We keep getting the same request from façade and shopfitting crews: they need to get heavy panes from the stillage into the frame without a crane and six people. I want us to build a compact walk-behind glazing robot with a vacuum lifter, about 60 a year. It works outdoors on building sites and goes through buildings. One person walks with it and sets the pane.

It has to carry 800 kg with the arm drawn in, and still place 250 kg at 1.8 m ahead of anything on the chassis. The centre of an upright pane must get to 3.7 m above the floor. Crews also need to lift glass that lies flat on 0.8 m trestles, swing it to either side, turn it in its own plane and offer it up overhead. They never grip a pane dead centre, so allow 150 mm off. For the last bit they want to nudge it 80 mm sideways without driving. Stowed, it must go through a 1.3 m opening, be no longer than 4 m and weigh under 2,100 kg for the trailer. Unladen it should keep up 3.5 km/h and climb a 10% ramp. Ground can be 4 degrees out of level where they set panes. It runs on 24 V for four hours between charges from a 230 V socket. With everything working, the grip should hold an upright pane at least twice over. If one vacuum line fails or the power dies, the pane stays on and can be brought down.

We have laser cutting, press brakes, saws, lathes, mills, welding and a paint line. Suppliers cover castings, forgings, extrusions, mouldings, gears, springs, plating, hydraulics, electronics and rubber.

# The design

**What 800 kg does to a narrow machine**

Drawn in, the pane hangs 1.17 m ahead of the front axle, so it tips the machine with 800 × 1.173 = 938 kg·m. Swung to one side, it twists the boom with 800 × 9.81 × 0.515 = 4.0 kN·m. These two cases, and a 300 kg pane at full reach, size the structure.

**1. Balance it with ballast; let the legs only back it up**

Outriggers alone would save weight, but then the machine couldn't carry a pane through a 1.3 m opening. I hang 26 steel plates, 19 mm thick, beside the column. Each weighs 22.5 kg, so one person can lift it. Together they give 584 × 1.62 = 946 kg·m, which matches the pane by itself. With the chassis and batteries the safety against tipping comes to about 1.7 drawn in and 1.5 with 400 kg at 900 mm out, an estimate to be tested.

The two stabilisers fold back along the body. Stowed width over their brackets is 1,176 mm; over the tyres it is 990.

**2. Two telescope stages**

One stage with 1,200 mm of stroke would fit the same outer tube, but its pads would end only 230 mm apart. A 300 kg pane 2.61 m beyond the mouth pad then loads the tail pads with 7.7 kN·m / 0.23 m = 33 kN. Making the outer tube 600 mm longer would cure that, but forwards it breaks the 4 m limit, and backwards its tail swings down into the tiller. Two stages of 600 mm keep the outer joint's pads 830 mm apart, and the force falls to 9 kN.

**3. Hexagonal tubes, with keys against twist**

Each tube is two folded halves of 6.35 mm S355, welded along the sides. The sloping faces centre the tubes on nylon pads. A pad's push passes only 5 to 8 mm from the boom's axis, so pads can't hold the twist. Steel keys on both ridges, running between bronze shoes, take it instead: with the cup frame's own weight, about 4.4 kN·m / 0.14 m = 31 kN on the inner tube.

The inner tube is the weak section. With 800 kg drawn in it sees 12.5 kN·m / 61,700 mm³ = 203 MPa at its mouth pad; S355 yields at 355. Fatigue at its welds is still to be worked out.

**4. A linkage for the head**

A cylinder acting straight on the head would have about a third of its lever left at the ends of 140 degrees of tilt. A rocker and a curved link keep an effective lever of 114 mm tipped right down and 174 mm tipped right up. The cylinder lies on top of the nose, out of the pane's way.

**5. What each axis needs and has**

| Axis | Needs | Has |
|---|---|---|
| Lift, two 63 mm cylinders | 28 kN·m, boom level | 79 kN·m level, 49 at 55° (200 bar) |
| Telescopes, 50 mm bore | about 10 kN of weight at 55°, about 5 kN of friction | 21 kN |
| Tilt, 80 mm bore | 7.4 kN·m at full tip down, boom up, pane 150 mm off centre | 7.7 kN·m |
| Slew, helical-spline actuator | 4.6 kN·m, slew axis horizontal, pane 150 mm off centre | 5.0 kN·m; bearings for 10 |
| Rotation, planetary motor | 800 × 9.81 × 0.15 = 1,180 N·m | 1,300 N·m, brake 2,000 |
| Side shift, 40 mm bore | about 4.5 kN | 14 kN |
| Travel, both wheels | 590 N·m on a 10% ramp | 400 N·m steady, 900 peak |

Load-holding valves lock the lift, telescope and tilt cylinders and the slew actuator. The transaxle and rotator have spring brakes. Pressure sensors behind the lift cylinders' holding valves read the load, so the controls can stop outward moves. They allow 800 kg drawn in, 400 at 900 mm out and 300 at full reach.

**6. Steering and fine placing**

A twin rear wheel turns 90 degrees each way under a hand tiller, so the machine pivots near its front axle. The chassis slides 80 mm each way on two 40 mm chromed bars in the axle carrier. That places the pane without driving. With 50 mm each way, a nudge of 80 would have to start near one end.

The tyres' middles stand 400 mm out, so at the end of the shift 400 - 80 = 320 mm are left on that side. That is as much against sideways tipping as 50 mm of shift would leave with tyres at 370. The bars bend most with 800 kg slewed 75 degrees and the chassis shifted the other way; further round the controls forbid that shift. About 13 kN on one bush of the front bar then puts 8.6 kN on the nearer carrier plate, 194 mm away: 8.6 × 0.194 = 1.67 kN·m, or 266 MPa. The bars are 42CrMo4, hardened and tempered, which yields above 650.

**7. Two vacuum circuits that cross**

Eight 390 mm cups sit on a frame of galvanised tubes. Each circuit feeds one cup in every row, two on the left and two on the right, so losing one leaves a balanced grip. At 60 kPa, with a friction of 0.5 assumed, eight cups hold 8 × 0.094 m² × 60 × 0.5 = 22.6 kN against 7.85 kN. That is 2.9 times; one circuit alone gives 1.4. Without power the valves stay open from the reserve tanks to the cups. A hand pump behind a hatch brings the pane down.

**8. Power, hoses and leads**

- Two 12 V, 135 Ah batteries store 3.2 kWh. Four hours at a mean of 600 W take 2.4.
- Both stop buttons open the main contactor; vacuum and its alarm stay live.
- Hoses rise inside the column and loop to the boom. A cable chain serves the nose, where a second valve block feeds the head.
- Rotation stops at 180 degrees each way to spare the hoses.

**Making 60 a year**

- *Plates, chassis, covers:* laser-cut and folded where needed. The structure is welded and the covers are screwed on. Castings would need patterns and would still have to be joined to the tubes. Cut edges are broken 0.2 to 0.5 mm by hand before coating.
- *Sleeves, bosses, stem, axle:* turned S355. Bush and bearing seats are bored after welding, because welding moves them.
- *Hinge pins:* 42CrMo4, turned, hardened, ground and chromed. A flag in a slot across the end stops them from turning, except for the head's pin, which is cross-pinned to the head and turns with it.
- *Frame, legs, carrier beam:* sawn hollow section.
- *Wear pads:* milled PA6. Shims of nominally 0.76 mm, picked at assembly, set their play, so welded tubes needn't be accurate.
- *Bought:* transaxle, wheels, cylinders, slew actuator, rotator motor, slewing ring, bearings, bushes, cups, pumps, valves, batteries, tiller head, remote control and pane straps.

**Assembly and service**

1. Weld the keys to the boom halves, then close the tubes. Weld the chassis, carrier, fork and head parts; bore and coat.
2. Press in the bushes. Fit the shift cylinder, carrier, transaxle and front wheels.
3. Fit the steering stem, tiller and rear wheels.
4. Install the power pack, valves, vacuum sets, electrics, lift cylinders and batteries, then the covers.
5. Hang the ballast and fit the stabilisers.
6. Slide the booms together. Put key shoes and mouth pads in through the mouths, then fit the telescope cylinders.
7. Pin the boom to the column and lift cylinders. Add the linkage, head, rotator and frame.
8. Lay hoses and leads, fill, bleed and test.

Hoods and panels unscrew for service, and mouth pads come out without splitting the boom.

**Check against the brief**

The model doesn't have the reach limit and the pump selector's interlock called for below yet. It also leaves out the pane straps, which are loose.

- 800 kg drawn in: the drives suffice for a centred pane, the lift with 79 kN·m for 28; tipping to be tested.
- 250 kg at 1.8 m: 300 kg at 2.06 m by calculation; tipping to be tested.
- Pane centre at 3.7 m: met for panes up to 300 kg, at 4.14 m. Missed for 800 kg, which has to stay drawn in and reaches 3.16 m. Before release the controls must limit its reach ahead of the axle, not its stroke: 0.66 m out at 55° that is 0.21 + 0.66 × cos 55° = 0.59 m, half the 1.17 m it has level. Let down like that by the hand pump, the pane would hang 1.83 m ahead and could tip the machine, so the pump's selector must lower the boom only once the telescopes are in. Bending and tipping up there are still to be worked out.
- Flat on 0.8 m trestles: the height is met with the boom at about 4 degrees. Drawn in for 800 kg, the pane's centre is only 335 mm ahead of the axle carrier, so the pane has to overhang the machine's nose; to be tested. Above 7 degrees the head can't tip fully flat.
- Either side, in plane, overhead: met as far as the moves go, with 90 degrees of slew each way, 180 of rotation each way, and a pane flat overhead from 47 degrees of boom. That needs the legs out: with them in, the controls stop an 800 kg pane at 30 degrees of slew. Tipping sideways, with the pane slewed square and the ground 4 degrees out, has yet to be calculated.
- 150 mm off centre: to be tested. The rotator turns 165 mm before friction in its ring, the tilt has only 4% in hand and the slew 9%. The head's and frame's weights must be confirmed first; if they come out higher, the tilt cylinder needs a larger bore and the slew a larger actuator.
- Sideways nudge of 80 mm: met, 80 mm each way from the middle, with the pane slewed up to 30 degrees. It is missed further round above 30 degrees of lift, and past 75 degrees at any height, where the controls hold the shift; the buyer has to say whether crews need it there. If they do, the cup frame needs a slide of its own, and the tilt and slew more force to carry its weight. A low pane slewed square could meet a tyre: its back is just over 500 mm from the boom's middle, and the tyre's side comes out from 495 to 575 with the shift. Below 30 degrees of lift the controls therefore let a pane slew past 75 degrees only with the chassis at least 30 mm over to the pane's side, and keep it there. Higher up the shift must be centred, so a pane slewed that far can't pass 30 degrees of lift, up or down, until it is slewed back.
- 1.3 m opening and 4 m length: met, 1,176 mm and about 3.64 m.
- Under 2,100 kg: the working figure is 1,600 kg, but the pieces add up to about 1,840. To be weighed.
- 3.5 km/h: met on the level, 4.0. The 10% ramp uses peak torque, so its duration is to be tested.
- Ground 4 degrees out of level: the controls allow 5 with the legs out; to be tested.
- Four hours on 24 V: to be tested, at 74% of the rated charge. Emptied in four hours the batteries give less than that rating, so their supplier must state how much. The 230 V charger is built in.
- One person, outdoors: not shown yet. The hand force at the tiller is to be worked out for the unladen machine, when the rear wheels carry most, and the hood is to be tested in rain.
- Grip: 2.9 times by calculation, to be tested on wet glass.
- Failed line or power: one circuit still grips 1.4 times by calculation. Below a friction of 0.5 / 1.44 = 0.35 the pane slides, and glass gets wet, so an upright pane also hangs in two straps until it stands at its frame. They come with the machine, loop round a cross arm on either side of the spine, and are drawn tight on rubber-lined steel shoes that hook under the pane's lower edge. The arm is 205 mm behind the glass and has to be at least 300 above that edge, so one strap alone would pull 800 × √(205² + 300²) / 300 = 969 kg; each is rated for 1,000. With the frame turned a quarter the arms stand upright and a loop would slide off, so the straps then go round the spine, 265 mm behind the glass and at least 400 above the edge: 800 × √(265² + 400²) / 400 = 960 kg. A pane is turned that far only while tipped flat, with the straps off. Both ways are to be tested on wet glass with one circuit off. Once the straps are off, nobody may stand below the pane. For that last step the need stays open: if wet glass gives less than 0.35, the cups must grow or a catch must stay on. Without power the tanks' reserve is limited, so the holding time is to be tested. The hand pump brings the pane down.

Weak spots that stay open:

- With the legs in and a pane on, travel stops at a slope of 2 degrees and the boom at 10 degrees of lift.
- With a pane on, it creeps at 0.25 m/s. The buyer hasn't said yet whether this pace and those slopes will do on site.
- The link's 30 mm pins see about 410 MPa in bending with the head tipped right up and an 800 kg pane 150 mm off centre. Their fatigue must be calculated before release; if it falls short, they have to be thicker.
- The slewing ring must carry about 2.7 kN·m of tilting moment with the pane upright, and √(2.7² + 1.18²) = 2.95 kN·m with it tipped and 150 mm off centre, which its supplier has to confirm.

design.py (build123d, millimetres) builds the pieces and their assembly, and ends with product, the parts list, where each made piece names the folder of its shop programs. Its other words: bodies: what moves as one, the first standing still; joins: how the copies of a body hold; joints: a tree, each at 0 in the pose drawn; stops: copies that meet at the end of a range; loops: pins that close a linkage; rolls: how it runs on the floor; springs: their two ends; cables: drawn only; order: each copy with the way it comes from, and how far; show: about six seconds of the product at work; along: threaded on before the wire is fixed; carries: the load of its use; yearly: how many are made in a year; spec: the ratings, loads, sizes and flows of such a product; drives: what moves each axis; tools: tool points with their payload; tolerances: datums, sizes and fits that matter, by piece. Part 1 of 7:

FILE: design.py
"""Walk-behind glazing robot, 800 kg, with a double telescope and eight suction cups."""

from math import acos, atan2, cos, degrees, dist, hypot, radians, sin, sqrt, tan

from build123d import *


# x to the right, y forward, z up; the origin lies on the floor under the front axle.

# ---------------------------------------------------------------- stock and fits
T2, T3, T5, T6, T8, T10, T13, T16, T19 = 1.9, 3.04, 4.76, 6.35, 7.94, 9.53, 12.7, 15.88, 19.05
BEND_R = {T2: 2.5, T3: 4, T5: 9, T6: 14.5}
CLEAR = {3: 3.4, 4: 4.5, 5: 5.5, 6: 6.6, 8: 9, 10: 11, 12: 13.5, 16: 17.5, 20: 22}
CLINCH = {4: (5.4, 7.9, 2), 5: (6.4, 8.7, 2), 6: (8.7, 11, 4)}  # self-clinching nuts: hole, body, height
M4_NUT, M5_NUT, M6_NUT = [sizes[0] for sizes in CLINCH.values()]
PANEL_HOLE = 8  # for M6, across bends and welds
CUT_PLAY = 0.3  # on a cut hole round a pin, boss or sleeve
PIN_PLAY = 0.05  # taken off a pin that runs in a bush
PIN_HOLE = 0.2  # on a hole that holds a pin's end
BEARING_FIT = 0.03  # on the seat of a bearing ring that is pressed
BEARING_SLIDE = 0.01  # taken off the seat of a ring that slides on: h6 from there is a g6 fit
PRESS = 0.05  # on a bush in its sleeve
END_PLAY = 0.5
SHIM_T = 0.76  # picked from the gauges at assembly: it fills a welded fork round a bought unit, or sets the play of a wear pad (0.2 to 0.4) or a key shoe
LEAD = 1  # lead-in chamfer
FLAG_PITCH, FLAG_W, FLAG_T, PIN_THREAD = 40, 19, T5, 14
FLAG_SLOT, PIN_LIP = FLAG_W + 0.2, 4  # across the end of a hinge pin: its flag lies in it and keeps it from turning
HEAVY_WALL, LIGHT_WALL, ARM_WALL = 5, 4, 3  # of hollow sections
CAP_D, CAP_T, CAP_BOLT_THREAD = 33, 6, 22
BUSHES = {30: (38, 25, 46, 4), 40: (48, 40, 58, 5)}  # ISO 4379 form F: outside, length, flange, its thickness

# ---------------------------------------------------------------- body
TUB_X, TUB_FRONT, TUB_REAR, TUB_LOW, TUB_TOP = 425, -390, -1290, 137, 330
FLOOR = TUB_LOW + T5
REAR_FOOT, REAR_LEAN = 151, 5.4
SKIRT = 297  # lower edge of the panels
SILL_Z, SILL_YS = 313, (-1220, -905, -750, -560)
WALL_SCREW_XS = (150, 395)
RIDGE_Z, RIDGE_REAR, RIDGE_FRONT = 923, -1030, -825
REAR_SLOPE, FRONT_SLOPE = 15, 22
FLANGE, FLANGE_SCREW = 36, 22
REAR_SCREW_ZS, FRONT_SCREW_ZS = (365, 804), (365, 700)
HOOD_REAR_X, HOOD_FRONT_XS = 394, (-394, 0, 394)
RIDGE_SCREW_YS, RIDGE_SCREW_X, RIDGE_SIDE = (-1012, -962), 402, (-1005, 897)
HOOD_SEAM = sum(RIDGE_SCREW_YS) / 2
SEAM_STRIP, SEAM_STRIP_XS = (184, 24, 2), (-291, 0, 291)  # under the seam of the hoods
TAB_X, TAB_ZS = 92, (742, 810)
SLOT_W, SLOT_OVER = 96, 36
VENT_AT, VENT_SIZE, VENT_PITCH, FAN_D = (-234, -195), 184, 162, 150
GAUGES_AT = ((-108, -258), (125, -258), (205, -258))  # the two on the right
STOP_AT, ISOLATOR_AT, REMOTE_AT, RECEIVER_AT = (310, -258), (310, -150), (228, -150), (146, -150)
INLET_AT, HORN_AT = (-470, 560), (-760, 740)
PANEL_PART_HOLE, PANEL_PART_PITCH = 53, 70
DOOR_AT, DOOR_SIZE, DOOR_PITCH = (-626, 520), (408, 316), (376, 276)
HATCH_AT = (-740, 520)  # the same door on the right, on wing screws, before the hand pump and its selector
CABINET_SCREWS = [(-862, DOOR_AT[1] + s * DOOR_PITCH[1] / 2) for s in (-1, 1)]
GASKET_T, GASKET_W, GASKET_GAP = 6, 11, 4  # a door squeezes it by a third, down to its spacers
SEAL_GAP = 4.3  # between the left panel and the flanges of the cabinet's roof and floor
TYPE_AT, TYPE_SIZE, TYPE_PITCH = (-1060, 382), (204, 96), (188, 80)
CABINET_X, CABINET_W, CABINET_ZS, CABINET_FLANGE = -300, 326, (352, 740), 18  # a closed box, sealed to the left panel
ENTRY, BOARD_ENTRY_Z, SUPPLY_ENTRY_Z, MOTOR_ENTRY_X = (112, 36), 706, 520, -385  # membrane plates in its back and floor
BOARD_LEADS = [(42 - 12 * k, d) for k, d in enumerate((6, 6, 6, 6, 5, 6, 5, 6))]  # place along the plate, diameter
SUPPLY_LEADS, MOTOR_LEADS = ((-25, 12), (0, 12), (22, 8), (40, 5)), ((-15, 12), (15, 12), (-45, 6), (45, 12))
BOARD_SIZE, BOARD_T, BOARD_PITCH, BOARD_AT = (160, 110), 1.6, (150, 100), (-692, 600)
TOP_PLUGS = {"pump 1": 60, "valve 1": 43, "pump 2": 26, "valve 2": 9, "fan": -7, "stop": -21, "gauge": -35, "tower": -56}
LOW_PLUGS = {"supply": -56, "contactor": -36, "bus": 22, "horn": 56}
TRACTION_AT, CONTACTOR_AT, FUSES_AT = (-692, 450), (-535, 600), ((-535, 430), (-492, 430))
TRACTION_PITCH, CONTACTOR_PITCH, FUSE_PITCH, STANDOFF_D, STANDOFF_L = (150, 96), 76, 96, 4.2, 12

KEEL_TOP, KEEL_T, WALL_T = 420, T10, T6
KEEL_NECK_R = 80  # the sweep from the keel's top edge up into its nose, which stands on the front axle
COLUMN_X, COLUMN_HALF, COLUMN_LEAN, COLUMN_NECK = 65, 98, 11, 60
INSIDE_X = COLUMN_X - T10
KEEL_X = COLUMN_X + KEEL_T
PIVOT_Y, PIVOT_Z, PIVOT_D, SLEEVE_D = -1500, 1235, 40, 65
TAIL_END, TAIL_LOW, TAIL_TOP = -1888, 470, 672
ELBOWS_AT, ELBOW_STUB, ELBOW_HOLE = ((-1398, 1030), (-1455, 1000), (-1512, 985)), 32, 20.5
RIGHT_ELBOWS_AT = [(-1388 - 41 * k, 998 - 18 * k) for k in range(4)]  # lower, so that the hoses' ends pass each other in the column
ELBOW_ANGLES = (60, 72)  # left and right: the hoses rise ahead of the remote control's tray at full lock
HAND_HOLE_Z, HAND_HOLE, HAND_COVER, HAND_COVER_PITCH = -270, (84, 190), (102, 240), (72, 216)  # in the column's front, for a spanner on the hoses' nuts
GLAND_AT = (-1390, 745)
BOOM_GLAND_AT, LAMP_GLAND_AT = (-1426, 885), (-1392, 835)
LAMP_AT, LAMP_SCREWS = (-112, -1336, 940), ((-1385, 912), (-1405, 912))
SHELF_Z, LEDGE_Z, SENSOR_PITCH = 846, 985, 70
REFLECTOR_Z, REFLECTOR_PITCH, SENSOR_GLAND_Z = -140, 36, -195

BALLAST_X, BALLAST_COUNT = 76, 13  # stock plate, thin enough to keep each under 25 kg
SPACER_D, SPACER_WALL, COLLAR_D, COLLAR_BORE = 50, 7, 56, 35.3
BALLAST_PINS, BALLAST_PIN_D, COLLAR_L = ((-1447, 618), (-1822, 618)), 35, 22
BALLAST_OUT = BALLAST_X + BALLAST_COUNT * T19
SEAT_DEEP, SEAT_L, SEAT_IN, COLLAR_SCREW = 3, 21, 3, 7  # a flat for each collar's screw, which takes a stack from 1 short to 11 long
BALLAST_END, RECESS_D, RECESS_L = round(BALLAST_OUT) + 25, 22, 3

BATTERY_AT, BATTERY_SIZE, BATTERY_ROD = (300, -1066), (176, 410, 227), 98
PACK_AT, PACK_PITCH = (284, -560), (216, 200)
CHARGER_AT, CHARGER_PITCH = (-195, -590), 280
SLOPE_SENSOR_AT, SLOPE_SENSOR_PITCH = (300, -770), 70
VALVES_Y, VALVES_PITCH = -585, (190, 250)
TANK_AT, TANK_PITCH, TANK_H, PUMP_AT, PUMP_PITCH = (100, -1160), 150, 272, (100, -1050), 150
EARTH_AT, PANEL_EARTH_AT, LUG_T, LUG_L, STAR_T = (-425, 295), (-470, 470), 0.8, 22, 0.7
KEEL_WAYS, KEEL_WAY_D, WEB_WAY_Z, WEB_WAY_D = ((-560, 280), (-1060, 280)), 130, 190, 70  # for hoses and cables
COLUMN_WAY_Z, COLUMN_WAY, NOTCH_Z = -620, (76, 190), KEEL_TOP + 32
KEEL_HOLES = (((-708, 300), 90), ((-300, 345), 110))  # to lighten them
COLUMN_WINDOW_Z, COLUMN_WINDOW = 281, (120, 210)  # in the column's sides, where the keels double them
DECK_T = T6
DECK_Z = KEEL_TOP + DECK_T

# ---------------------------------------------------------------- front axle and side shift
FRONT_R, FRONT_W, FRONT_X, HUB_X = 250, 190, 400, 415
HUB_CIRCLE, AXLE_TUBE = 112, 70  # five M12, the usual trailer hub
SHIFT, CARRIER_X, GUARD_R, GUARD_W = 80, 270, 317, 90
AXLE_PAD_X = CARRIER_X - SHIM_T
GUIDES, GUIDE_HALF, GUIDE_SLEEVE_BORE, BAR_THREAD = ((-190, 445), (60, 445)), 180, 45, 18
SHIFT_AT, SHIFT_PITCH = (-65, 460), 76
AXLE_BOLTS = [(y, FRONT_R + z) for y in (-58, 58) for z in (-36, 36)]
BEAM_AT, BEAM_SIZE = (262, 215), (50, 120)
CARRIER_WINDOWS = (((160, 335), 140), ((150, 202), 84), ((-172, 322), 112))  # behind the tyres
GUARD_FROM, GUARD_TO = 20, 165
NOSE_COVER_X, NOSE_COVER_Z, NOSE_SCREW_YS, NOSE_SCREW_PITCH = 182, 535, (-290, 30), 300

# ---------------------------------------------------------------- steering
STEER_Y, STEERED, STEER_LIMIT = -1680, 11, 90
REAR_R, REAR_W, REAR_X, TRAIL = 185, 185, 126, 46
FORK_Z, FORK_R, FORK_FLAT = 380, 225, 185
HEADSTOCK_D, HEADSTOCK_LOW, HEADSTOCK_TOP = 90, 412, 690
HEADSTOCK_BOSS, HEADSTOCK_CONE = 115, 100  # the boss holds the lower bearing under the tail, close above the fork plate
TAPER, LOW_TAPER = (40, 68, 19), (60, 95, 23)  # bearings 32008 X and 32012 X
SEAL_D, SEAL_W, NILOS_T = 70, 11, 0.3
STEM_WAIST, SHOULDER_R = 620, 1  # the stem tapers up to its waist; it and the axle have a radius at each bearing's shoulder
STOP_R, STOP_D = 80, 30
AXLE_COLLAR, AXLE_END, WHEEL_PLAY = 100, 180, 0.3
INNER_BEARING, WHEEL_BEARING = (35, 72, 17), (25, 52, 15)  # 6207, which takes most of a wheel's load, and 6205
TILLER_LOW, TILLER_TOP, TILLER_X, STEM_TOP, CROSS_PIN_Z = 728, 797, 29, 773, 744
TILLER_BOLT, TILLER_SCREWS, TILLER_GLAND = (-343, 1141), ((-440, 1156), (-466, 1156), (-453, 1128)), (-264, 829)
GRIP_Z = 1145
TONGUE_X, TONGUE_YS, TONGUE_ZS = TILLER_X - SHIM_T, (-489, -329), (1116, 1166)  # of the tiller head
HUB_HALF, STEM_END, STEM_THREAD, CROSS_PIN_D, AXLE_D, AXLE_SHOULDER, HEADSTOCK_BORE = 30, 30, 11, 10, 50, 44, 58
TRAY_Z, TRAY_X, TRAY_YS, TRAY_SCREWS = 982, 112, (-240, -106), ((-264, 924), (-270, 948))
TRAY_WALL, TRAY_LIP, TRAY_RAKE = 88, 20, 36  # the side walls' front edges lean back, clear of the hoses at full lock
DOCK_AT, DOCK_PITCH, DOCK_SIZE = (-192, 967), 22, (36, 26, 13)  # a switch under the tray senses the magnet in the remote control

# ---------------------------------------------------------------- stabilisers
LEG_AT, LEG_ANGLE, LEG_IN, LEG_OUT = (472, -425), 10, 7, 80
LEG_CAMBER = 5.4  # of the pivots: swung out, the rollers come down to 5 above the floor, and their spindles run them out and 12 further down
LEG_LOW, LEG_TOP, LEG_W, LEG_H, LEG_L = 170, 260, 50, 80, 780
LEG_WALL = 4.5
LEG_PIN_D, ROLLER_D, ROLLER_W, ROLLER_Z, STUB_D, STUB_COLLAR = 25, 134, 58, 150, 25, 36
LOCK_R, LOCK_ANGLE, LEG_STOP_R, LEG_STOP_D, LEG_STOP_L = 85, 80, 52, 10, 24
LOCK_PIN_D, LOCK_THREAD, LOCK_LIFT, QUADRANT_T = 16, 24, 15, T13  # they hold the drive's peak pull on a snagged roller
LOCK_SWINGS = (-LEG_IN, 0, LEG_OUT / 2, LEG_OUT)
LEG_SWITCH_AT, LEG_SWITCH_D, SWITCH_WAY, SWITCH_WAY_D = (66, 190), 12, (360, 380), 12  # the quadrant comes under it at the outer stop
SPINDLE_AT, SPINDLE_X, SPINDLE_L, SPINDLE_NUT, SPINDLE_V = 440, 8, 300, 90, LEG_H / 2 + 9
SLIDER, SLIDER_L, SLIDER_OUT, SLIDER_RUN, SLIDER_STOP, SLIDER_SLOT, LUG_OUT = (40, 70), 270, 45, 70, 640, 8, 20
LEG_MIDDLE, UPPER_BRACKET_Z, LOWER_BRACKET_Z = (LEG_LOW + LEG_TOP) / 2, LEG_TOP + QUADRANT_T + END_PLAY, LEG_LOW - END_PLAY - T13
DOUBLER_REAR = -510

# ---------------------------------------------------------------- boom: (x, u along it, v above its axis)
BOOM_ANGLE, BOOM_OVER = 2, 200
BOOM_DOWN, BOOM_UP = -12, 55
HEX_SLOPE, PAD_GAP = 30, 8
HEX_STEP = (T6 + PAD_GAP) / cos(radians(HEX_SLOPE))
OUTER, MIDDLE, INNER = [(half, 102 - k * HEX_STEP) for k, half in enumerate((70, 60.5, 51))]  # half width, height of the ridge
OUTER_U, MIDDLE_U, INNER_U = (-297, 1360), (230, 1960), (250, 2210)
STROKE, DRAWN_OUT = 600, 500
PAD_W, PAD_L, PAD_T, PAD_PITCH, PAD_IN, TAIL_SUNK, MOUTH_SUNK, INSERT_D = 32, 180, 7, 70, 100, 2, 0.5, 6
KEY_W, KEY_H, KEY_PLAY = 12, 9, 0.5  # bright bar with bare flanks, on both ridges of the two sliding booms, between bronze shoes: they take the twist of a slewed pane
PLUG_D, PLUG_PITCH = 10, 50  # holes in the ridge, through which a key is welded
SHOE_W, SHOE_L, SHOE_T, SHOE_IN, SHOE_FROM, SHOE_SCREW, SHOE_YS = 24, 300, 6.5, 350, 12.5, 13, range(-128, 129, 32)
SHOE_BEVEL = (KEY_W / 2 + KEY_PLAY + (T6 + SHIM_T + SHOE_T) * sin(radians(HEX_SLOPE))) / cos(radians(HEX_SLOPE)) - SHOE_FROM
RIDGE_R, KEY_RUN = BEND_R[T6] + T6, SHOE_L + STROKE
KEY_L = KEY_RUN // 2  # two lengths that the mill can take, butted and dressed flush
KEY_COVE = RIDGE_R - sqrt(RIDGE_R**2 - (KEY_W / 2)**2)
MIDDLE_KEY_U, INNER_KEY_U = [mouth - SHOE_IN + SHOE_L / 2 + out for mouth, out in ((OUTER_U[1], DRAWN_OUT), (MIDDLE_U[1], 0))]  # their front ends
COLLAR_T, COLLAR_RIM, GUSSET_L = T19, 18, 72
COUPLER_D, COUPLER_L, COUPLER_STUD, COUPLER_THREAD = 45, 72, 28, 25  # it floats 1.5 and swivels 1 degree, so that the booms' sag and play stay off the rod and its gland
CAP_SCREWS = (102, 82)
CHEEK_X = OUTER[0] + T10
CHEEK_HOLES = (((462, -132), 80), ((298, -150), 96), ((135, -164), 116))
EYE_AT = (35, 186)
LIFT_X, LIFT_TOP, LIFT_FOOT = 140, (625, -72), (-825, 220)
LIFT_BORE, LIFT_D, LIFT_BARREL, ROD_D = 63, 76, 934, 40
LIFT_RESERVE = 15  # of stroke beyond both ends of the boom's range: the boom always stands on oil, so that the load sensors read it
PIN_D, BOSS_D, BOSS_BORE, BOSS_X, EAR_X = 30, 55, 30.2, (70, 124), 156
RAM_V, RAM_BORE, RAM_D, RAM_ROD, RAM_L, RAM_GAP, RAM_PITCH = 162, 50, 66, 32, 1324, 100, 76
SADDLE_U = 170
RAM_TUBE, TIE_US, TIE_W, TIE_T = (24, 30, 6), (420, 590, 695), 9, 1.5
PIPE_X, PIPE_VS, PIPE_U, PIPE_D, PIPE_WALL, CLAMP_US, CLAMP_PITCH = 98, (-22, 0, 22), (67, 840), 10, 1.5, (270, 740), 70
CRANK, CRANK_ANGLE, CRANK_R, CRANK_END = 16, 25, 25, 34  # the outer two of three pipes step aside at both ends, so that a spanner goes on each nut
UNION_VS, CLAMP_SPLIT = (PIPE_VS[0] - CRANK, PIPE_VS[1], PIPE_VS[2] + CRANK), 1
UNION_ON, UNION_OUT, TEE_UP = 15, 27, 32
BOX_U, BOX_V, BOX_PITCH, BOX_OUTLETS = -135, 108, 136, (118, 148)
CHAIN_X, CHAIN_W, CHAIN_H, CHAIN_U, CHAIN_LINK = -164, 60, 50, 2033, 62
LOW_TRAY_U, LOW_TRAY_V, TOP_TRAY_U, TOP_TRAY_V, TRAY_OUT = (990, 1310), 4, (1283, 1683), 252, -200
LOW_TRAY_SCREWS, TOP_TRAY_SCREWS = ((1050, -26), (1250, -26)), ((1380, 275), (1620, 275))
CHAIN_ENDS = (LOW_TRAY_U[0] + 40, TOP_TRAY_U[0] + 40)
CHAIN_FIXED, CHAIN_SKIN, CHAIN_FOOT = (CHAIN_U - DRAWN_OUT - 10, 1900), 2.2, [(CHAIN_W / 2 + 12, CHAIN_ENDS[0] + u) for u in (20, 55)]
CHAIN_HEAD = [(x, CHAIN_ENDS[1] + 20) for x in (-15, 15)]
REST_U, REST_V, REST_W = (1830, 2190), LOW_TRAY_V - 1, 50  # it rides on the middle boom, and carries the chain beyond the tray

# ---------------------------------------------------------------- nose, tilt linkage and head
NOSE_PIN, ROCKER_PIN, LINK_PIN, ROD_PIN, TILT_FOOT = (2420, -20), (2280, 40), (2300, 340), (2293, 444), (1197, 327)
LEVER = (50, 125)  # from the nose pin
TILT_DOWN, TILT_UP = -95, 45
TILT_BORE, TILT_D, TILT_BARREL, TILT_VALVE_X = 80, 92, 870, 24
TILT_PORT = (TILT_VALVE_X, -TILT_D / 2 - 16, 185)  # on the holding valve's right side, toward the foot pin, where the barrel swings less
TILT_HOSE_RISE = 20  # the hoses' 45 degree ends point ahead there, turned up from the barrel by this angle
NOSE_X, FORK_X = INNER[0] + T13, 30
NOSE_BACK, NECK_V, NECK_TOP, NECK_CREST, NECK_WEB_V, NECK_WEB_U = 1990, 200, 292, (2010, 332), 223, (1270, 2060)  # deepest at its root, for the tilt cylinder's whole force
NOSE_R, NOSE_BOSS_L = 52, BUSHES[40][1] - BUSHES[40][3]
HEAD_SLEEVE_D, HEAD_SLEEVE, HEAD_PIN_L = 60, 2 * (INNER[0] - BUSHES[40][3] - END_PLAY), 2 * (INNER[0] + NOSE_BOSS_L)  # the pin turns with the head, in bushes far apart
SLEW_AHEAD, SLEW_UP, SLEWED, SLEW_LIMIT = 238, 20, 18, 90
ACTUATOR_D, ACTUATOR_ZS, ACTUATOR_FOOT, ACTUATOR_CIRCLE, ACTUATOR_BOLTS = 164, (-177, 93), 84, 96, (132, 100)
ACTUATOR_SCREWS, EAR_R = 8, 68
HEAD_WEB_FROM, HEAD_WEB_ZS = 30, (-40, 54)
YOKE_WEB, YOKE_X, YOKE_WINDOW = 95, 75, (56, 180)
YOKE_ZS, SHAFT_FLANGE = (ACTUATOR_ZS[0] - T2, ACTUATOR_ZS[1]), 130  # a shim, picked at assembly, fills the welded yoke under the shaft
FOOT_X, FOOT_YS, FOOT_WINDOW = 92, range(-10, 126, 45), (70, 126)
FOOT_SCREWS = [(x, y) for x in (-FOOT_X, FOOT_X) for y in FOOT_YS]
FOOT_PINS, FOOT_PIN_D = [(x, sum(FOOT_YS[1:3]) / 2) for x in (-FOOT_X, FOOT_X)], 12  # they carry the slewing torque
FOOT_CORNERS = [(s * FOOT_X, FOOT_YS[k], 16) for s, k in ((1, 0), (1, -1), (-1, -1), (-1, 0))]
CAN_UP, CAN_D, CAN_WALL, CAN_W = 229, 200, 8, (-60, 156)
CRADLE_WS, CAP_CIRCLE, CAP_THREAD = (15, 100), CAN_D - CAN_WALL, 11
RING_D, RING_W, RING_CIRCLE, HUB_PLATE_CIRCLE, MOTOR_CIRCLE = 244, 25, 222, 140, 88
RING_SEAT, RING_REGISTER, RING_BORE, MOTOR_PILOT, PILOT_PLAY = 16, 200, 110, 60, 0.04  # ring, motor and hub are centred on each other by pilots
HUB_PLATE_D, HUB_PLATE_T, HUB_FLANGE_D, HUB_FLANGE_T, HUB_PILOT_L = 184, 15, 170, 6, 4
MOTOR_SCREWS = 8
HUB_BOLT_ANGLES = (15, 45, 135, 165, 195, 225, 315, 345)
SPLINES, SHAFT_D, SPLINE_D, SPLINE_W, SPLINE_PLAY = 8, 36, 42, 7, 0.1  # ISO 14 spline 8 x 36 x 42
HUB_BORE = SHAFT_D + SPLINE_PLAY

# ---------------------------------------------------------------- cup frame: (x across, w ahead of the slew axis, z)
SPINE_W, SPINE, SPINE_L, ARM, ARM_L = 250, 60, 1720, 50, 1010
SPINE_HOLES = [side * (272 + 105 * k) for side in (-1, 1) for k in range(6)]
ROWS = (797, 272, -377, -797)
CUP_X, CUP_D, CUP_W, CUP_DEPTH = 322, 390, 515, 52
ARM_HOLES = [side * (CUP_X + 75 * k) for side in (-1, 1) for k in (-1, 0, 1, 2)]
SPINE_SLEEVE, ARM_SLEEVE, SLEEVE_WALL, SLEEVE_L, HOLDER_L = 70, 60, 4.5, 110, 80
ARM_W = SPINE_W + (SPINE_SLEEVE + ARM) / 2
GUIDE_D, GUIDE_BORE, GUIDE_W = 32, 22, (280, 400)
CUP_OFF = (ARM_SLEEVE + GUIDE_D) / 2
SETTING_PIN, SETTING_HOLE, PIN_OVER, CLIP_AT, CLIP_WIRE = 8, 8.5, 5, 3.5, 1.8  # clevis pins ISO 2341 B set the arms and cups
MANIFOLD_Z, MANIFOLD_PITCH = 150, 70


# ---------------------------------------------------------------- frames
def polar(r, angle, about=(0, 0)):
    return about[0] + r * cos(radians(angle)), about[1] + r * sin(radians(angle))


def aim(point, way, across=None):
    """A place whose z points along way."""
    return Location(Plane(origin=point, z_dir=way, x_dir=across))


def side(x, y=0, z=0):
    """The place of a plate that is drawn as seen from the right, and lies from x to the right."""
    return aim((x, y, z), (1, 0, 0), (0, 1, 0))


def sides(inside, t):
    """The places of a left and a right plate, t thick, with their inner faces at inside."""
    return [side(-inside - t), side(inside)]


def athwart(y, x=0, z=0):
    """The place of a plate that is drawn as seen from behind, and lies from y backward."""
    return aim((x, y, z), (0, -1, 0), (1, 0, 0))


def outward(x, y, z):
    """A left and a right place with z pointing away from the middle."""
    return [aim((s * x, y, z), (s, 0, 0), (0, s, 0)) for s in (-1, 1)]


def spot(frame, *point):
    return tuple((frame * Pos(*point)).position)


def grid(a, b, about=(0, 0)):
    return [(about[0] + i * a / 2, about[1] + j * b / 2) for i in (-1, 1) for j in (-1, 1)]


def pair(a, about=(0, 0), angle=0):
    return [polar(a / 2, angle + turn, about) for turn in (180, 0)]


def ring_of(d, count, first=0):
    return [polar(d / 2, first + 360 * k / count) for k in range(count)]


def column_y(z, ahead):
    """y of the column at height z, so far ahead of its middle."""
    return PIVOT_Y + (PIVOT_Z - z) * tan(radians(COLUMN_LEAN)) + ahead / cos(radians(COLUMN_LEAN))


def rear_y(z, out=0):
    """y of the body's leaning rear face at height z, so far outside the tub's wall."""
    return TUB_REAR - (z - REAR_FOOT) * tan(radians(REAR_LEAN)) - out / cos(radians(REAR_LEAN))


def up_rear(z):
    return (z - REAR_FOOT) / cos(radians(REAR_LEAN))


def cylinder_frame(foot, top):
    """z from the foot pin to the top pin, both given as (y, z)."""
    return Pos(0, *foot) * Rot(degrees(atan2(foot[0] - top[0], top[1] - foot[1])), 0, 0)


WORLD = Location()
REAR = Pos(0, TUB_REAR, REAR_FOOT) * Rot(90 + REAR_LEAN, 0, 0)
SLOPE = Pos(0, RIDGE_REAR, RIDGE_Z) * Rot(REAR_SLOPE, 0, 0)
BONNET = Pos(0, RIDGE_FRONT, RIDGE_Z) * Rot(-FRONT_SLOPE, 0, 0)
COLUMN = Pos(0, PIVOT_Y, PIVOT_Z) * Rot(COLUMN_LEAN, 0, 0)
STEER = Pos(0, STEER_Y, 0) * Rot(0, 0, STEERED)
LEG_PIVOTS = [Pos(s * LEG_AT[0], LEG_AT[1], LEG_MIDDLE) * Rot(0, s * LEG_CAMBER, 0) * Pos(0, 0, -LEG_MIDDLE) for s in (-1, 1)]
LEGS = [pivot * Rot(0, 0, s * LEG_ANGLE) for pivot, s in zip(LEG_PIVOTS, (-1, 1))]
BOOM = Pos(0, PIVOT_Y, PIVOT_Z) * Rot(BOOM_ANGLE, 0, 0) * Pos(0, 0, BOOM_OVER)
HEAD = Pos(spot(BOOM, 0, *NOSE_PIN))
ACTUATOR = HEAD * Pos(0, SLEW_AHEAD, SLEW_UP)
YOKE = ACTUATOR * Rot(0, 0, SLEWED)
CAN = YOKE * Pos(0, 0, CAN_UP)
LIFT_PIN = spot(BOOM, 0, *LIFT_TOP)[1:]
LIFT, LIFT_L = cylinder_frame(LIFT_FOOT, LIFT_PIN), dist(LIFT_FOOT, LIFT_PIN)
TILT, TILT_L = BOOM * cylinder_frame(TILT_FOOT, ROD_PIN), dist(TILT_FOOT, ROD_PIN)
LEVER_PIN = spot(BOOM.inverse() * HEAD, 0, *LEVER)[1:]
LINK, LINK_L = BOOM * cylinder_frame(LEVER_PIN, LINK_PIN), dist(LEVER_PIN, LINK_PIN)

EAVE_Z = (RIDGE_Z + (rear_y(0, T3) - RIDGE_REAR) * tan(radians(REAR_SLOPE))) / (1 + tan(radians(REAR_LEAN)) * tan(radians(REAR_SLOPE)))
REAR_EAVE = (rear_y(EAVE_Z, T3), EAVE_Z)
FRONT_EAVE = (TUB_FRONT + T2, RIDGE_Z - (TUB_FRONT + T2 - RIDGE_FRONT) * tan(radians(FRONT_SLOPE)))
ROOF = [REAR_EAVE, (RIDGE_REAR, RIDGE_Z), (RIDGE_FRONT, RIDGE_Z), FRONT_EAVE]
SLOPE_L, BONNET_L = dist(*ROOF[:2]), dist(*ROOF[2:])
REAR_PANEL_SCREWS = [*[(x, up_rear(FLOOR) + SILL_Z - FLOOR) for x in WALL_SCREW_XS], *[(TAB_X, up_rear(z)) for z in TAB_ZS]]
SILL_SCREWS, REAR_SCREWS, FRONT_SCREWS = [(y, SILL_Z) for y in SILL_YS], [(rear_y(z, T3 - FLANGE_SCREW), z) for z in REAR_SCREW_ZS], [(FRONT_EAVE[0] - FLANGE_SCREW, z) for z in FRONT_SCREW_ZS]
SIDE_SCREWS = [*SILL_SCREWS, *REAR_SCREWS, *FRONT_SCREWS, RIDGE_SIDE]


def lift_length(angle):
    """From pin to pin of a lift cylinder, with the boom at that angle."""
    return dist(LIFT_FOOT, spot(Pos(0, PIVOT_Y, PIVOT_Z) * Rot(angle, 0, 0), 0, LIFT_TOP[0], LIFT_TOP[1] + BOOM_OVER)[1:])


def tilt_linkage(angle):
    """The rocker's turn, and the tilt cylinder's length from pin to pin, with the head tipped by that angle."""
    bearing = lambda a, b: degrees(atan2(b[1] - a[1], b[0] - a[0]))
    lever = polar(dist(NOSE_PIN, LEVER_PIN), bearing(NOSE_PIN, LEVER_PIN) + angle, NOSE_PIN)
    arm, span = dist(ROCKER_PIN, LINK_PIN), dist(ROCKER_PIN, lever)
    turn = bearing(ROCKER_PIN, lever) + degrees(acos((arm**2 + span**2 - LINK_L**2) / (2 * arm * span))) - bearing(ROCKER_PIN, LINK_PIN)
    return turn, dist(TILT_FOOT, polar(dist(ROCKER_PIN, ROD_PIN), bearing(ROCKER_PIN, ROD_PIN) + turn, ROCKER_PIN))


LIFT_TRAVEL = (lift_length(BOOM_DOWN) - LIFT_L, lift_length(BOOM_UP) - LIFT_L)
LIFT_STROKE = (LIFT_TRAVEL[0] - LIFT_RESERVE, LIFT_TRAVEL[1] + LIFT_RESERVE)
TILT_TRAVEL = (tilt_linkage(TILT_UP)[1] - TILT_L, tilt_linkage(TILT_DOWN)[1] - TILT_L)


# ---------------------------------------------------------------- sketches and features that many pieces use
def joined(turns):
    """The face inside a row of corners, each (start, middle, end) of its arc, or one point three times."""
    edges = []
    for (a, m, b), (c, _, _) in zip(turns, turns[1:] + turns[:1]):
        if (a - b).length > 1e-6:
            edges.append(Edge.make_three_point_arc(a, m, b))
        if (b - c).length > 1e-6:
            edges.append(Edge.make_line(b, c))
    return Face(Wire(edges))


def outline(*corners):
    """A face through corners (x, y), or (x, y, r) where they are rounded."""
    points, turns = [Vector(c[0], c[1]) for c in corners], []
    for k, (p, corner) in enumerate(zip(points, corners)):
        if len(corner) < 3 or not corner[2]:
            turns.append((p, p, p))
            continue
        a, b = (points[k - 1] - p).normalized(), (points[(k + 1) % len(points)] - p).normalized()
        half, r = acos(a.dot(b)) / 2, corner[2]
        turns.append((p + a * (r / tan(half)), p + (a + b).normalized() * (r / sin(half) - r), p + b * (r / tan(half))))
    return joined(turns)


def belt(*discs):
    """A face whose edge runs anticlockwise round discs (x, y, r): r is 0 at a sharp corner, and negative in a hollow."""
    normals = []
    for (x0, y0, r0), (x1, y1, r1) in zip(discs, discs[1:] + discs[:1]):
        normals.append(degrees(atan2(y1 - y0, x1 - x0) - acos((r0 - r1) / hypot(x1 - x0, y1 - y0))))
    turns = []
    for k, (x, y, r) in enumerate(discs):
        sweep = (normals[k] - normals[k - 1]) % 360 - 360 * (r < 0)
        turns.append(tuple(Vector(*polar(r, normals[k - 1] + sweep * f, (x, y))) for f in (0, 0.5, 1)))
    return joined(turns)


def strip(points, t, r=None):
    """The section of a folded sheet: points along one face, the metal to the left of it."""
    r, points = r or BEND_R[t], [Vector(*p) for p in points]
    ways = [(b - a).normalized() for a, b in zip(points, points[1:])]
    right, left = [], []
    for p, a, b in zip(points, ways[:1] + ways, ways + ways[-1:]):
        q, turn = p + Vector(-a.Y - b.Y, a.X + b.X) * (t / (1 + a.dot(b))), a.cross(b).Z
        right.append((p.X, p.Y, (abs(turn) > 1e-9) * (r + t * (turn > 0))))
        left.append((q.X, q.Y, (abs(turn) > 1e-9) * (r + t * (turn < 0))))
    return outline(*right, *left[::-1])


def hexagon(size, grow=0, r=RIDGE_R):
    """The section of a boom, grown all round."""
    half, ridge = size[0] + grow, size[1] + grow / cos(radians(HEX_SLOPE))
    eave = ridge - half * tan(radians(HEX_SLOPE))
    return outline(*[(x, y, r + grow) for x, y in ((half, -eave), (half, eave), (0, ridge), (-half, eave), (-half, -eave), (0, -ridge))])


def holes(points, d):
    """Round holes in the sketch in hand."""
    with Locations(*points):
        Circle(d / 2, mode=Mode.SUBTRACT)


def bores(places, d, depth=12):
    """Holes in the part in hand, from each place down its z."""
    add([at * Pos(0, 0, -depth) * Solid.make_cylinder(d / 2, depth) for at in places], mode=Mode.SUBTRACT)


def countersinks(places, d, sunk=0):
    """Holes for ISO 10642 screws, whose heads lie so far under the face."""
    r = 1.12 * d + sunk
    for at in places:
        add(at * Pos(0, 0, -r) * Solid.make_cone(0, r, r), mode=Mode.SUBTRACT)
    bores(places, CLEAR[d], 30)


def rod(start, end, d, mode=Mode.ADD):
    way = Vector(end) - Vector(start)
    add(Solid.make_cylinder(d / 2, way.length, Plane(origin=start, z_dir=way)), mode=mode)


def block(xs, ys, zs, r=0, mode=Mode.ADD):
    """A box in the part in hand, its upright edges rounded by r."""
    corners = [(xs[0], ys[0], r), (xs[1], ys[0], r), (xs[1], ys[1], r), (xs[0], ys[1], r)]
    add(Solid.extrude(Pos(0, 0, zs[0]) * outline(*corners), (0, 0, zs[1] - zs[0])), mode=mode)


def prism(face, plane, start, end, mode=Mode.ADD):
    """A section drawn on plane, from start to end along its normal."""
    extrude(plane.offset(start) * face, amount=end - start, dir=plane.z_dir, mode=mode)


def turned(*corners, mode=Mode.ADD):
    """A half section (r, z), revolved about z."""
    revolve(Plane.XZ * outline(*corners), axis=Axis.Z, mode=mode)


def bush_section(bore, d, length, lead=LEAD):
    """The half section of a sleeve with all four edges chamfered."""
    a, b = bore / 2, d / 2
    return (a + lead, 0), (b - lead, 0), (b, lead), (b, length - lead), (b - lead, length), (a + lead, length), (a, length - lead), (a, lead)


def blind_threads(places, d, depth):
    """Tapped holes from each place down its z, with the drill's run-out below them."""
    core, floor = (d - PITCH[d]) / 2, depth + 3 * PITCH[d]
    hole = Solid.revolve(Plane.XZ * outline((0, 0), (d / 2, 0), (d / 2, -depth), (core, -depth), (core, -floor), (0, -floor - 0.6 * core)), 360, Axis.Z)
    add([at * hole for at in places], mode=Mode.SUBTRACT)


def ends(low, high):
    """The two ends of a piece that lies along z, each with z pointing out of it."""
    return [Pos(0, 0, low) * Rot(180, 0, 0), Pos(0, 0, high)]


def tube_section(w, h, wall):
    """A hollow section, as a sketch."""
    with BuildSketch() as section:
        RectangleRounded(w, h, 2 * wall)
        RectangleRounded(w - 2 * wall, h - 2 * wall, wall, mode=Mode.SUBTRACT)
    return section.sketch


def spline_star(play=0):
    """The corners of a spline's teeth, each drawn in to where it meets its neighbours."""
    half, tip = (SPLINE_W + play) / 2, SPLINE_D / 2 + play
    tooth = [(hypot(tip, half), s * degrees(atan2(half, tip))) for s in (-1, 1)] + [(half / sin(radians(180 / SPLINES)), 180 / SPLINES)]
    return [polar(r, angle + 360 * (k + 0.5) / SPLINES) for k in range(SPLINES) for r, angle in tooth]


def on(frame, points, z=0):
    return [frame * Pos(x, y, z) for x, y in points]


def both(half):
    return -half, half


PITCH = {3: 0.5, 4: 0.7, 5: 0.8, 6: 1, 8: 1.25, 10: 1.5, 12: 1.75, 16: 2, 20: 2.5}
SIDE_PLANE, BACK_PLANE = Plane.YZ, Plane.XZ


# ================================================================ chassis

FLOOR_SCREWS = on(WORLD, grid(*PACK_PITCH, PACK_AT) + pair(CHARGER_PITCH, CHARGER_AT, 90) + pair(SLOPE_SENSOR_PITCH, SLOPE_SENSOR_AT), FLOOR)


def make_tub():
    with BuildPart() as tub:
        prism(strip([(-TUB_X, TUB_TOP), (-TUB_X, TUB_LOW), (TUB_X, TUB_LOW), (TUB_X, TUB_TOP)], T5), BACK_PLANE, -TUB_FRONT, -rear_y(TUB_TOP))
        prism(outline((TUB_REAR, TUB_LOW), (TUB_REAR, REAR_FOOT), (rear_y(TUB_TOP), TUB_TOP), (rear_y(TUB_TOP), TUB_LOW)), SIDE_PLANE, *both(TUB_X), mode=Mode.SUBTRACT)
        bores([at for y in SILL_YS for at in outward(TUB_X, y, SILL_Z)], M6_NUT)
        bores(FLOOR_SCREWS, M6_NUT)
        bores(on(WORLD, [(x, y) for x in (-130, 0, 130) for y in (-1130, -470)], FLOOR), 14)  # drains
    return tub.part


def make_tub_wall():
    with BuildPart() as wall:
        with BuildSketch():
            add(outline((KEEL_X, 0), (TUB_X - T5, 0, BEND_R[T5] + 1), (TUB_X - T5, TUB_TOP - FLOOR), (KEEL_X, TUB_TOP - FLOOR)))
            holes([(x, SILL_Z - FLOOR) for x in WALL_SCREW_XS], 6)
        extrude(amount=WALL_T)
    return wall.part


def make_keel():
    (rear, level), (front, _) = GUIDES
    with BuildPart() as keel:
        with BuildSketch():
            add(outline((column_y(FLOOR, -COLUMN_HALF), FLOOR), (-330, FLOOR, 30), (-150, 375, 60), (front + 70, 375, 50), (front + 70, NOSE_COVER_Z - T8, 50),
                        (-330, NOSE_COVER_Z - T8, 15), (TUB_FRONT + 10, KEEL_TOP, KEEL_NECK_R), (column_y(KEEL_TOP, -COLUMN_HALF), KEEL_TOP)))
            holes(GUIDES, SLEEVE_D + CUT_PLAY)
            holes([LIFT_FOOT], BOSS_D + CUT_PLAY)
            holes([SHIFT_AT], 52)
            holes(pair(SHIFT_PITCH, SHIFT_AT), 8)
            holes(KEEL_WAYS, KEEL_WAY_D)
            for at, d in KEEL_HOLES:
                holes([at], d)
        extrude(amount=KEEL_T)
    return keel.part


def make_keel_web():
    with BuildPart() as web:
        with BuildSketch():
            Rectangle(2 * COLUMN_X, KEEL_TOP - FLOOR, align=(Align.CENTER, Align.MIN))
            holes([(0, WEB_WAY_Z)], WEB_WAY_D)
        extrude(amount=T8)
    return web.part


def make_lift_lug():
    y, z = LIFT_FOOT
    with BuildPart() as lug:
        with BuildSketch():
            add(belt((-42, FLOOR - z, 0), (90, FLOOR - z, 0), (FLAG_PITCH, 0, 20), (0, 0, 36)))
            holes([(0, 0)], PIN_D + PIN_HOLE)
            holes([(FLAG_PITCH, 0)], 8)
        extrude(amount=T13)
    return lug.part


def make_lift_boss():
    with BuildPart() as boss:
        turned(*bush_section(BOSS_BORE, BOSS_D, BOSS_X[1] - BOSS_X[0]))
    return boss.part


def column_side(*fittings):
    back, front = (lambda z: (column_y(z, -COLUMN_HALF), z)), (lambda z: (column_y(z, COLUMN_HALF), z))
    crown = [spot(COLUMN, 0, s * COLUMN_HALF, COLUMN_HALF)[1:] for s in (1, -1)]
    with BuildPart() as plate:
        with BuildSketch():
            add(outline(back(FLOOR), front(FLOOR), (*crown[0], COLUMN_HALF - 1), (*crown[1], COLUMN_HALF - 1), (*back(TAIL_TOP), 10), (TAIL_END, TAIL_TOP), (TAIL_END, TAIL_LOW), (*back(TAIL_LOW), 10)))
            holes([(PIVOT_Y, PIVOT_Z)], SLEEVE_D + CUT_PLAY)
            holes(BALLAST_PINS, BALLAST_PIN_D + CUT_PLAY)
            with Locations((column_y(COLUMN_WINDOW_Z, 0), COLUMN_WINDOW_Z)):
                RectangleRounded(*COLUMN_WINDOW, 40, rotation=COLUMN_LEAN, mode=Mode.SUBTRACT)
            for points, d in fittings:
                holes(points, d)
        extrude(amount=T10)
    return plate.part


def make_left_column_side():
    return column_side((ELBOWS_AT, ELBOW_HOLE), ([GLAND_AT], 20), ([LAMP_GLAND_AT], 12), (LAMP_SCREWS, 5))


def make_right_column_side():
    return column_side((RIGHT_ELBOWS_AT, ELBOW_HOLE), ([BOOM_GLAND_AT], 20))


def column_length(ahead):
    """Of a plate that closes the column, from the neck down to the floor."""
    return round((PIVOT_Z - FLOOR + ahead * sin(radians(COLUMN_LEAN))) / cos(radians(COLUMN_LEAN)) - COLUMN_NECK - 0.5)


def make_column_front():
    with BuildPart() as plate:
        with BuildSketch():
            Rectangle(2 * INSIDE_X, column_length(COLUMN_HALF - T8), align=(Align.CENTER, Align.MAX))
            with Locations((0, COLUMN_WAY_Z)):
                SlotOverall(*COLUMN_WAY[::-1], rotation=90, mode=Mode.SUBTRACT)
            with Locations((0, HAND_HOLE_Z + COLUMN_NECK)):
                RectangleRounded(*HAND_HOLE, 15, mode=Mode.SUBTRACT)
                holes(grid(*HAND_COVER_PITCH), 6)
        extrude(amount=T8)
    return plate.part


def make_column_cover():
    with BuildPart() as cover:
        with BuildSketch():
            RectangleRounded(*HAND_COVER, 10)
            holes(grid(*HAND_COVER_PITCH), CLEAR[6])
        extrude(amount=T2)
    return cover.part


def make_column_back():
    with BuildPart() as plate:
        with BuildSketch():
            Rectangle(2 * INSIDE_X, column_length(-COLUMN_HALF), align=(Align.CENTER, Align.MAX))
            holes([(0, SENSOR_GLAND_Z + COLUMN_NECK)], 12)
            holes(pair(REFLECTOR_PITCH, (0, REFLECTOR_Z + COLUMN_NECK)), 5)
        extrude(amount=T8)
    return plate.part


CROWN_R = COLUMN_HALF - 2 - T3


def make_column_crown():
    with BuildPart() as crown:
        with BuildSketch():
            add(belt((0, 0, CROWN_R + T3), (-CROWN_R - T3, -COLUMN_NECK, 0), (CROWN_R + T3, -COLUMN_NECK, 0)))
            add(belt((0, 0, CROWN_R), (-CROWN_R, -COLUMN_NECK, 0), (CROWN_R, -COLUMN_NECK, 0)), mode=Mode.SUBTRACT)
        extrude(amount=2 * INSIDE_X)
    return crown.part


def tail_plate(z):
    with BuildPart() as plate:
        with BuildSketch():
            with Locations((0, TAIL_END + T8 - STEER_Y)):
                Rectangle(2 * INSIDE_X, int(column_y(z + T10, -COLUMN_HALF) - TAIL_END - T8), align=(Align.CENTER, Align.MIN))
            holes([(0, 0)], HEADSTOCK_D + CUT_PLAY)
            if z == TAIL_LOW:
                holes([(0, STOP_R)], STOP_D + CUT_PLAY)
        extrude(amount=T10)
    return plate.part


def make_tail_top():
    return tail_plate(TAIL_TOP - T10)


def make_tail_bottom():
    return tail_plate(TAIL_LOW)


def make_tail_end():
    with BuildPart() as plate:
        with BuildSketch():
            Rectangle(2 * INSIDE_X, TAIL_TOP - TAIL_LOW, align=(Align.CENTER, Align.MIN))
        extrude(amount=T8)
    return plate.part


def make_lashing_eye():
    with BuildPart() as eye:
        with BuildSketch():
            add(belt((-30, 0, 0), (30, 0, 0), (0, 32, 32 - 2)))
            holes([(0, 32)], 36)
        extrude(amount=T10)
    return eye.part

def make_headstock():
    bore, seat, low_seat = HEADSTOCK_BORE / 2, (TAPER[1] - BEARING_FIT) / 2, (LOW_TAPER[1] - BEARING_FIT) / 2
    r, boss, step, length, deep = HEADSTOCK_D / 2, HEADSTOCK_BOSS / 2, TAIL_LOW - HEADSTOCK_LOW, HEADSTOCK_TOP - HEADSTOCK_LOW, SEAL_W + LOW_TAPER[2]
    with BuildPart() as sleeve:
        turned((low_seat + LEAD, 0), (boss - LEAD, 0), (boss, LEAD), (boss, step - LEAD), (boss - LEAD, step), (r, step), (r, length - LEAD), (r - LEAD, length), (seat + LEAD, length),
               (seat, length - LEAD), (seat, length - TAPER[2]), (bore, length - TAPER[2]), (bore, HEADSTOCK_CONE), (low_seat - 5, deep + 4), (low_seat - 5, deep), (low_seat, deep), (low_seat, LEAD))
    return sleeve.part


def make_steering_stop():
    with BuildPart() as pin:
        Cylinder(STOP_D / 2, TAIL_LOW + T10 - FORK_Z - 4, align=(Align.CENTER, Align.CENTER, Align.MIN))
    return pin.part


def make_pivot_sleeve():
    with BuildPart() as sleeve:
        turned(*bush_section(BUSHES[40][0], SLEEVE_D, 2 * (OUTER[0] - END_PLAY - BUSHES[40][3])))
    return sleeve.part


def make_guide_sleeve():
    seat, bore, r, length, deep = BUSHES[40][0] / 2, GUIDE_SLEEVE_BORE / 2, SLEEVE_D / 2, 2 * GUIDE_HALF, BUSHES[40][1]
    with BuildPart() as sleeve:
        turned((seat + LEAD, 0), (r - LEAD, 0), (r, LEAD), (r, length - LEAD), (r - LEAD, length), (seat + LEAD, length), (seat, length - LEAD), (seat, length - deep),
               (bore, length - deep), (bore, deep), (seat, deep), (seat, LEAD))
    return sleeve.part


def make_ballast_pin():
    r, end = BALLAST_PIN_D / 2, BALLAST_END
    half = [(r, end - LEAD), (r - LEAD, end), (RECESS_D / 2, end), (RECESS_D / 2, end - RECESS_L), (0, end - RECESS_L - 0.3 * RECESS_D)]
    with BuildPart() as pin:
        turned(*[(x, -z) for x, z in half[::-1]], *half)
        for start in (SEAT_IN - end, end - SEAT_IN - SEAT_L):
            block(both(r), (r - SEAT_DEEP, r), (start, start + SEAT_L), mode=Mode.SUBTRACT)
    return pin.part


def make_ballast_spacer():
    with BuildPart() as spacer:
        with BuildSketch():
            Circle(SPACER_D / 2)
            Circle(SPACER_D / 2 - SPACER_WALL, mode=Mode.SUBTRACT)
        extrude(amount=BALLAST_X - COLUMN_X)
    return spacer.part


def make_ballast_plate():
    with BuildPart() as plate:
        with BuildSketch():
            add(outline((-1926, 470, 10), (-1478, 470, 60), (-1452, 345, 12), (-1318, 345, 12), (-1392, 720, 12), (-1926, 720, 10)))
            holes(BALLAST_PINS, BALLAST_PIN_D + 1.5)
            with Locations((-1617, 680)):
                SlotOverall(156, 30, mode=Mode.SUBTRACT)
        extrude(amount=T19)
    return plate.part


def make_ballast_collar():
    with BuildPart() as collar:
        turned(*bush_section(COLLAR_BORE, COLLAR_D, COLLAR_L))
        bores([aim((0, COLLAR_D / 2, COLLAR_SCREW), (0, 1, 0))], 8, 14)
    return collar.part


def make_sensor_shelf():
    reach = column_y(SHELF_Z + T6, -COLUMN_HALF) - STEER_Y
    with BuildPart() as shelf:
        with BuildSketch():
            add(belt((0, 0, INSIDE_X), (INSIDE_X, reach, 0), (-INSIDE_X, reach, 0)))
            holes([(0, 0)], 40)
            holes(pair(SENSOR_PITCH), 5)
        extrude(amount=T6)
    return shelf.part


def make_shelf_gusset():
    back = lambda z: (column_y(z, -COLUMN_HALF), z)
    with BuildPart() as gusset:
        with BuildSketch():
            add(outline((STEER_Y + 5, SHELF_Z), back(SHELF_Z), back(SHELF_Z + 62), (STEER_Y + 5, SHELF_Z + 12)))
        extrude(amount=T6)
    return gusset.part


def make_ledge():
    with BuildPart() as ledge:
        with BuildSketch():
            add(outline((-50, 0), (-50, -82, 12), (50, -82, 12), (50, 0)))
        extrude(amount=T6)
    return ledge.part


def make_panel_tab():
    with BuildPart() as tab:
        with BuildSketch():
            add(outline((COLUMN_X, -20), (TAB_X + 14, -20, 5), (TAB_X + 14, 14, 5), (COLUMN_X, 14)))
            holes([(TAB_X, 0)], 6)
        extrude(amount=T6)
    return tab.part


def make_valve_deck():
    with BuildPart() as deck:
        with BuildSketch():
            RectangleRounded(VALVES_PITCH[0] + 30, VALVES_PITCH[1] + 40, 10)
            holes(grid(*VALVES_PITCH), 8)
            RectangleRounded(2 * COLUMN_X - 20, VALVES_PITCH[1] - 20, 20, mode=Mode.SUBTRACT)
        extrude(amount=DECK_T)
    return deck.part


VACUUM_M6 = [p for s in (-1, 1) for at, pitch in ((TANK_AT, TANK_PITCH), (PUMP_AT, PUMP_PITCH)) for p in pair(pitch, (s * at[0], at[1]))]


def make_vacuum_deck():
    with BuildPart() as deck:
        with BuildSketch():
            add(outline((-188, -1228, 10), (188, -1228, 10), (188, -1012, 10), (-188, -1012, 10)))
            holes(VACUUM_M6, 6)
        extrude(amount=DECK_T)
    return deck.part


def make_nose_bar():
    with BuildPart() as bar:
        with BuildSketch():
            RectangleRounded(2 * NOSE_COVER_X - 20, 36, 6)
            holes(pair(NOSE_SCREW_PITCH), 6)
        extrude(amount=T8)
    return bar.part


NOSE_SCREWS = on(WORLD, [p for y in NOSE_SCREW_YS for p in pair(NOSE_SCREW_PITCH, (0, y))], NOSE_COVER_Z + T2)


def make_nose_cover():
    path = [(TUB_FRONT + 8, 505), (-335, NOSE_COVER_Z), (130, NOSE_COVER_Z), (255, 410), (280, 290)]
    with BuildPart() as cover:
        prism(strip(path, T2), SIDE_PLANE, *both(NOSE_COVER_X))
        bores(NOSE_SCREWS, PANEL_HOLE)
    return cover.part


CABINET_YS = (DOOR_AT[0] - CABINET_W / 2, DOOR_AT[0] + CABINET_W / 2)
CABINET_M5 = [*grid(*TRACTION_PITCH, TRACTION_AT), *pair(CONTACTOR_PITCH, CONTACTOR_AT, 90), *[p for at in FUSES_AT for p in pair(FUSE_PITCH, at, 90)]]
BACK_ENTRIES = ((BOARD_AT[0], BOARD_ENTRY_Z), (CONTACTOR_AT[0], SUPPLY_ENTRY_Z))


def make_cabinet():
    (a, b), lip, back = CABINET_YS, DOOR_SIZE[0] / 2 - CABINET_W / 2 - 3, side(CABINET_X + T2)
    with BuildPart() as cabinet:
        prism(strip([(-TUB_X, b + lip), (-TUB_X, b), (CABINET_X, b), (CABINET_X, a), (-TUB_X, a), (-TUB_X, CABINET_SCREWS[0][0] - 14)], T2), Plane.XY, *CABINET_ZS)
        block((CABINET_X, CABINET_X + T2), (a + 12, b - 12), (FLOOR, CABINET_ZS[0]))
        bores(on(side(-TUB_X + T2), grid(*DOOR_PITCH, DOOR_AT)), M6_NUT)
        bores(on(back, CABINET_M5) + on(side(-TUB_X + T2), CABINET_SCREWS), M5_NUT)
        bores(on(back, grid(*BOARD_PITCH, BOARD_AT)), STANDOFF_D)
        with BuildSketch(Plane(back)):
            with Locations(*BACK_ENTRIES):
                SlotOverall(*ENTRY)
        extrude(amount=-T2, mode=Mode.SUBTRACT)
    return cabinet.part


def cabinet_end(entry=False):
    """Its flange points up, and stands back from the left panel for a foam strip."""
    x = SEAL_GAP - TUB_X
    with BuildPart() as end:
        prism(strip([(x, CABINET_FLANGE), (x, 0), (CABINET_X, 0)], T2), BACK_PLANE, *both(CABINET_W / 2 + T2))
        if entry:
            with BuildSketch():
                with Locations((MOTOR_ENTRY_X, DOOR_AT[0] - TRACTION_AT[0])):
                    SlotOverall(*ENTRY, rotation=90)
            extrude(amount=T2, mode=Mode.SUBTRACT)
    return end.part


def make_cabinet_roof():
    return cabinet_end()


def make_cabinet_floor():
    return cabinet_end(True)


def make_battery_frame():
    w, length, _ = BATTERY_SIZE
    with BuildPart() as frame:
        with BuildSketch():
            RectangleRounded(2 * BATTERY_ROD + 22, length + 17, 10)
            RectangleRounded(w - 3.4, length - 3.4, 7, mode=Mode.SUBTRACT)
            holes(pair(2 * BATTERY_ROD), 8)
        extrude(amount=T10)
    return frame.part


def make_battery_clamp():
    with BuildPart() as clamp:
        with BuildSketch():
            RectangleRounded(2 * BATTERY_ROD + 24, 40, 6)
            holes(pair(2 * BATTERY_ROD), CLEAR[8])
        extrude(amount=T6)
    return clamp.part


# ================================================================ covers
def hood_slots(grow, mode):
    """Where the lift cylinders swing through the hood's flat top and a little way down both slopes."""
    half, over = SLOT_W / 2 + grow, SLOT_OVER + grow
    for x in both(LIFT_X):
        block((x - half, x + half), (RIDGE_REAR - 3, RIDGE_FRONT + 3), (RIDGE_Z - 20, RIDGE_Z + 20), mode=mode)
        for frame, way in ((SLOPE, -1), (BONNET, 1)):
            prism(outline((x - half, 0), (x - half, way * over, over - 6), (x + half, way * over, over - 6), (x + half, 0)), Plane(frame), -20, 20, mode=mode)


ridge_screws = lambda y: on(WORLD, pair(2 * RIDGE_SCREW_X, (0, y)), RIDGE_Z + T2)
REAR_HOOD_SCREWS = ridge_screws(RIDGE_SCREW_YS[0]) + on(SLOPE, [(x, FLANGE_SCREW - SLOPE_L) for x in both(HOOD_REAR_X)], T2)
FRONT_HOOD_SCREWS = ridge_screws(RIDGE_SCREW_YS[1]) + on(BONNET, [(x, BONNET_L - FLANGE_SCREW) for x in HOOD_FRONT_XS], T2)
PANEL_PARTS_AT = (*GAUGES_AT, STOP_AT, ISOLATOR_AT, REMOTE_AT, RECEIVER_AT)
RIGHT_PANEL_NUTS = [p for at in (INLET_AT, HORN_AT) for p in pair(PANEL_PART_PITCH, at, 90)]


def make_front_hood():
    with BuildPart() as hood:
        prism(strip([(HOOD_SEAM + 0.5, RIDGE_Z), *ROOF[2:]], T2), SIDE_PLANE, *both(TUB_X + T2))
        hood_slots(0, Mode.SUBTRACT)
        bores(FRONT_HOOD_SCREWS, PANEL_HOLE)
    return hood.part
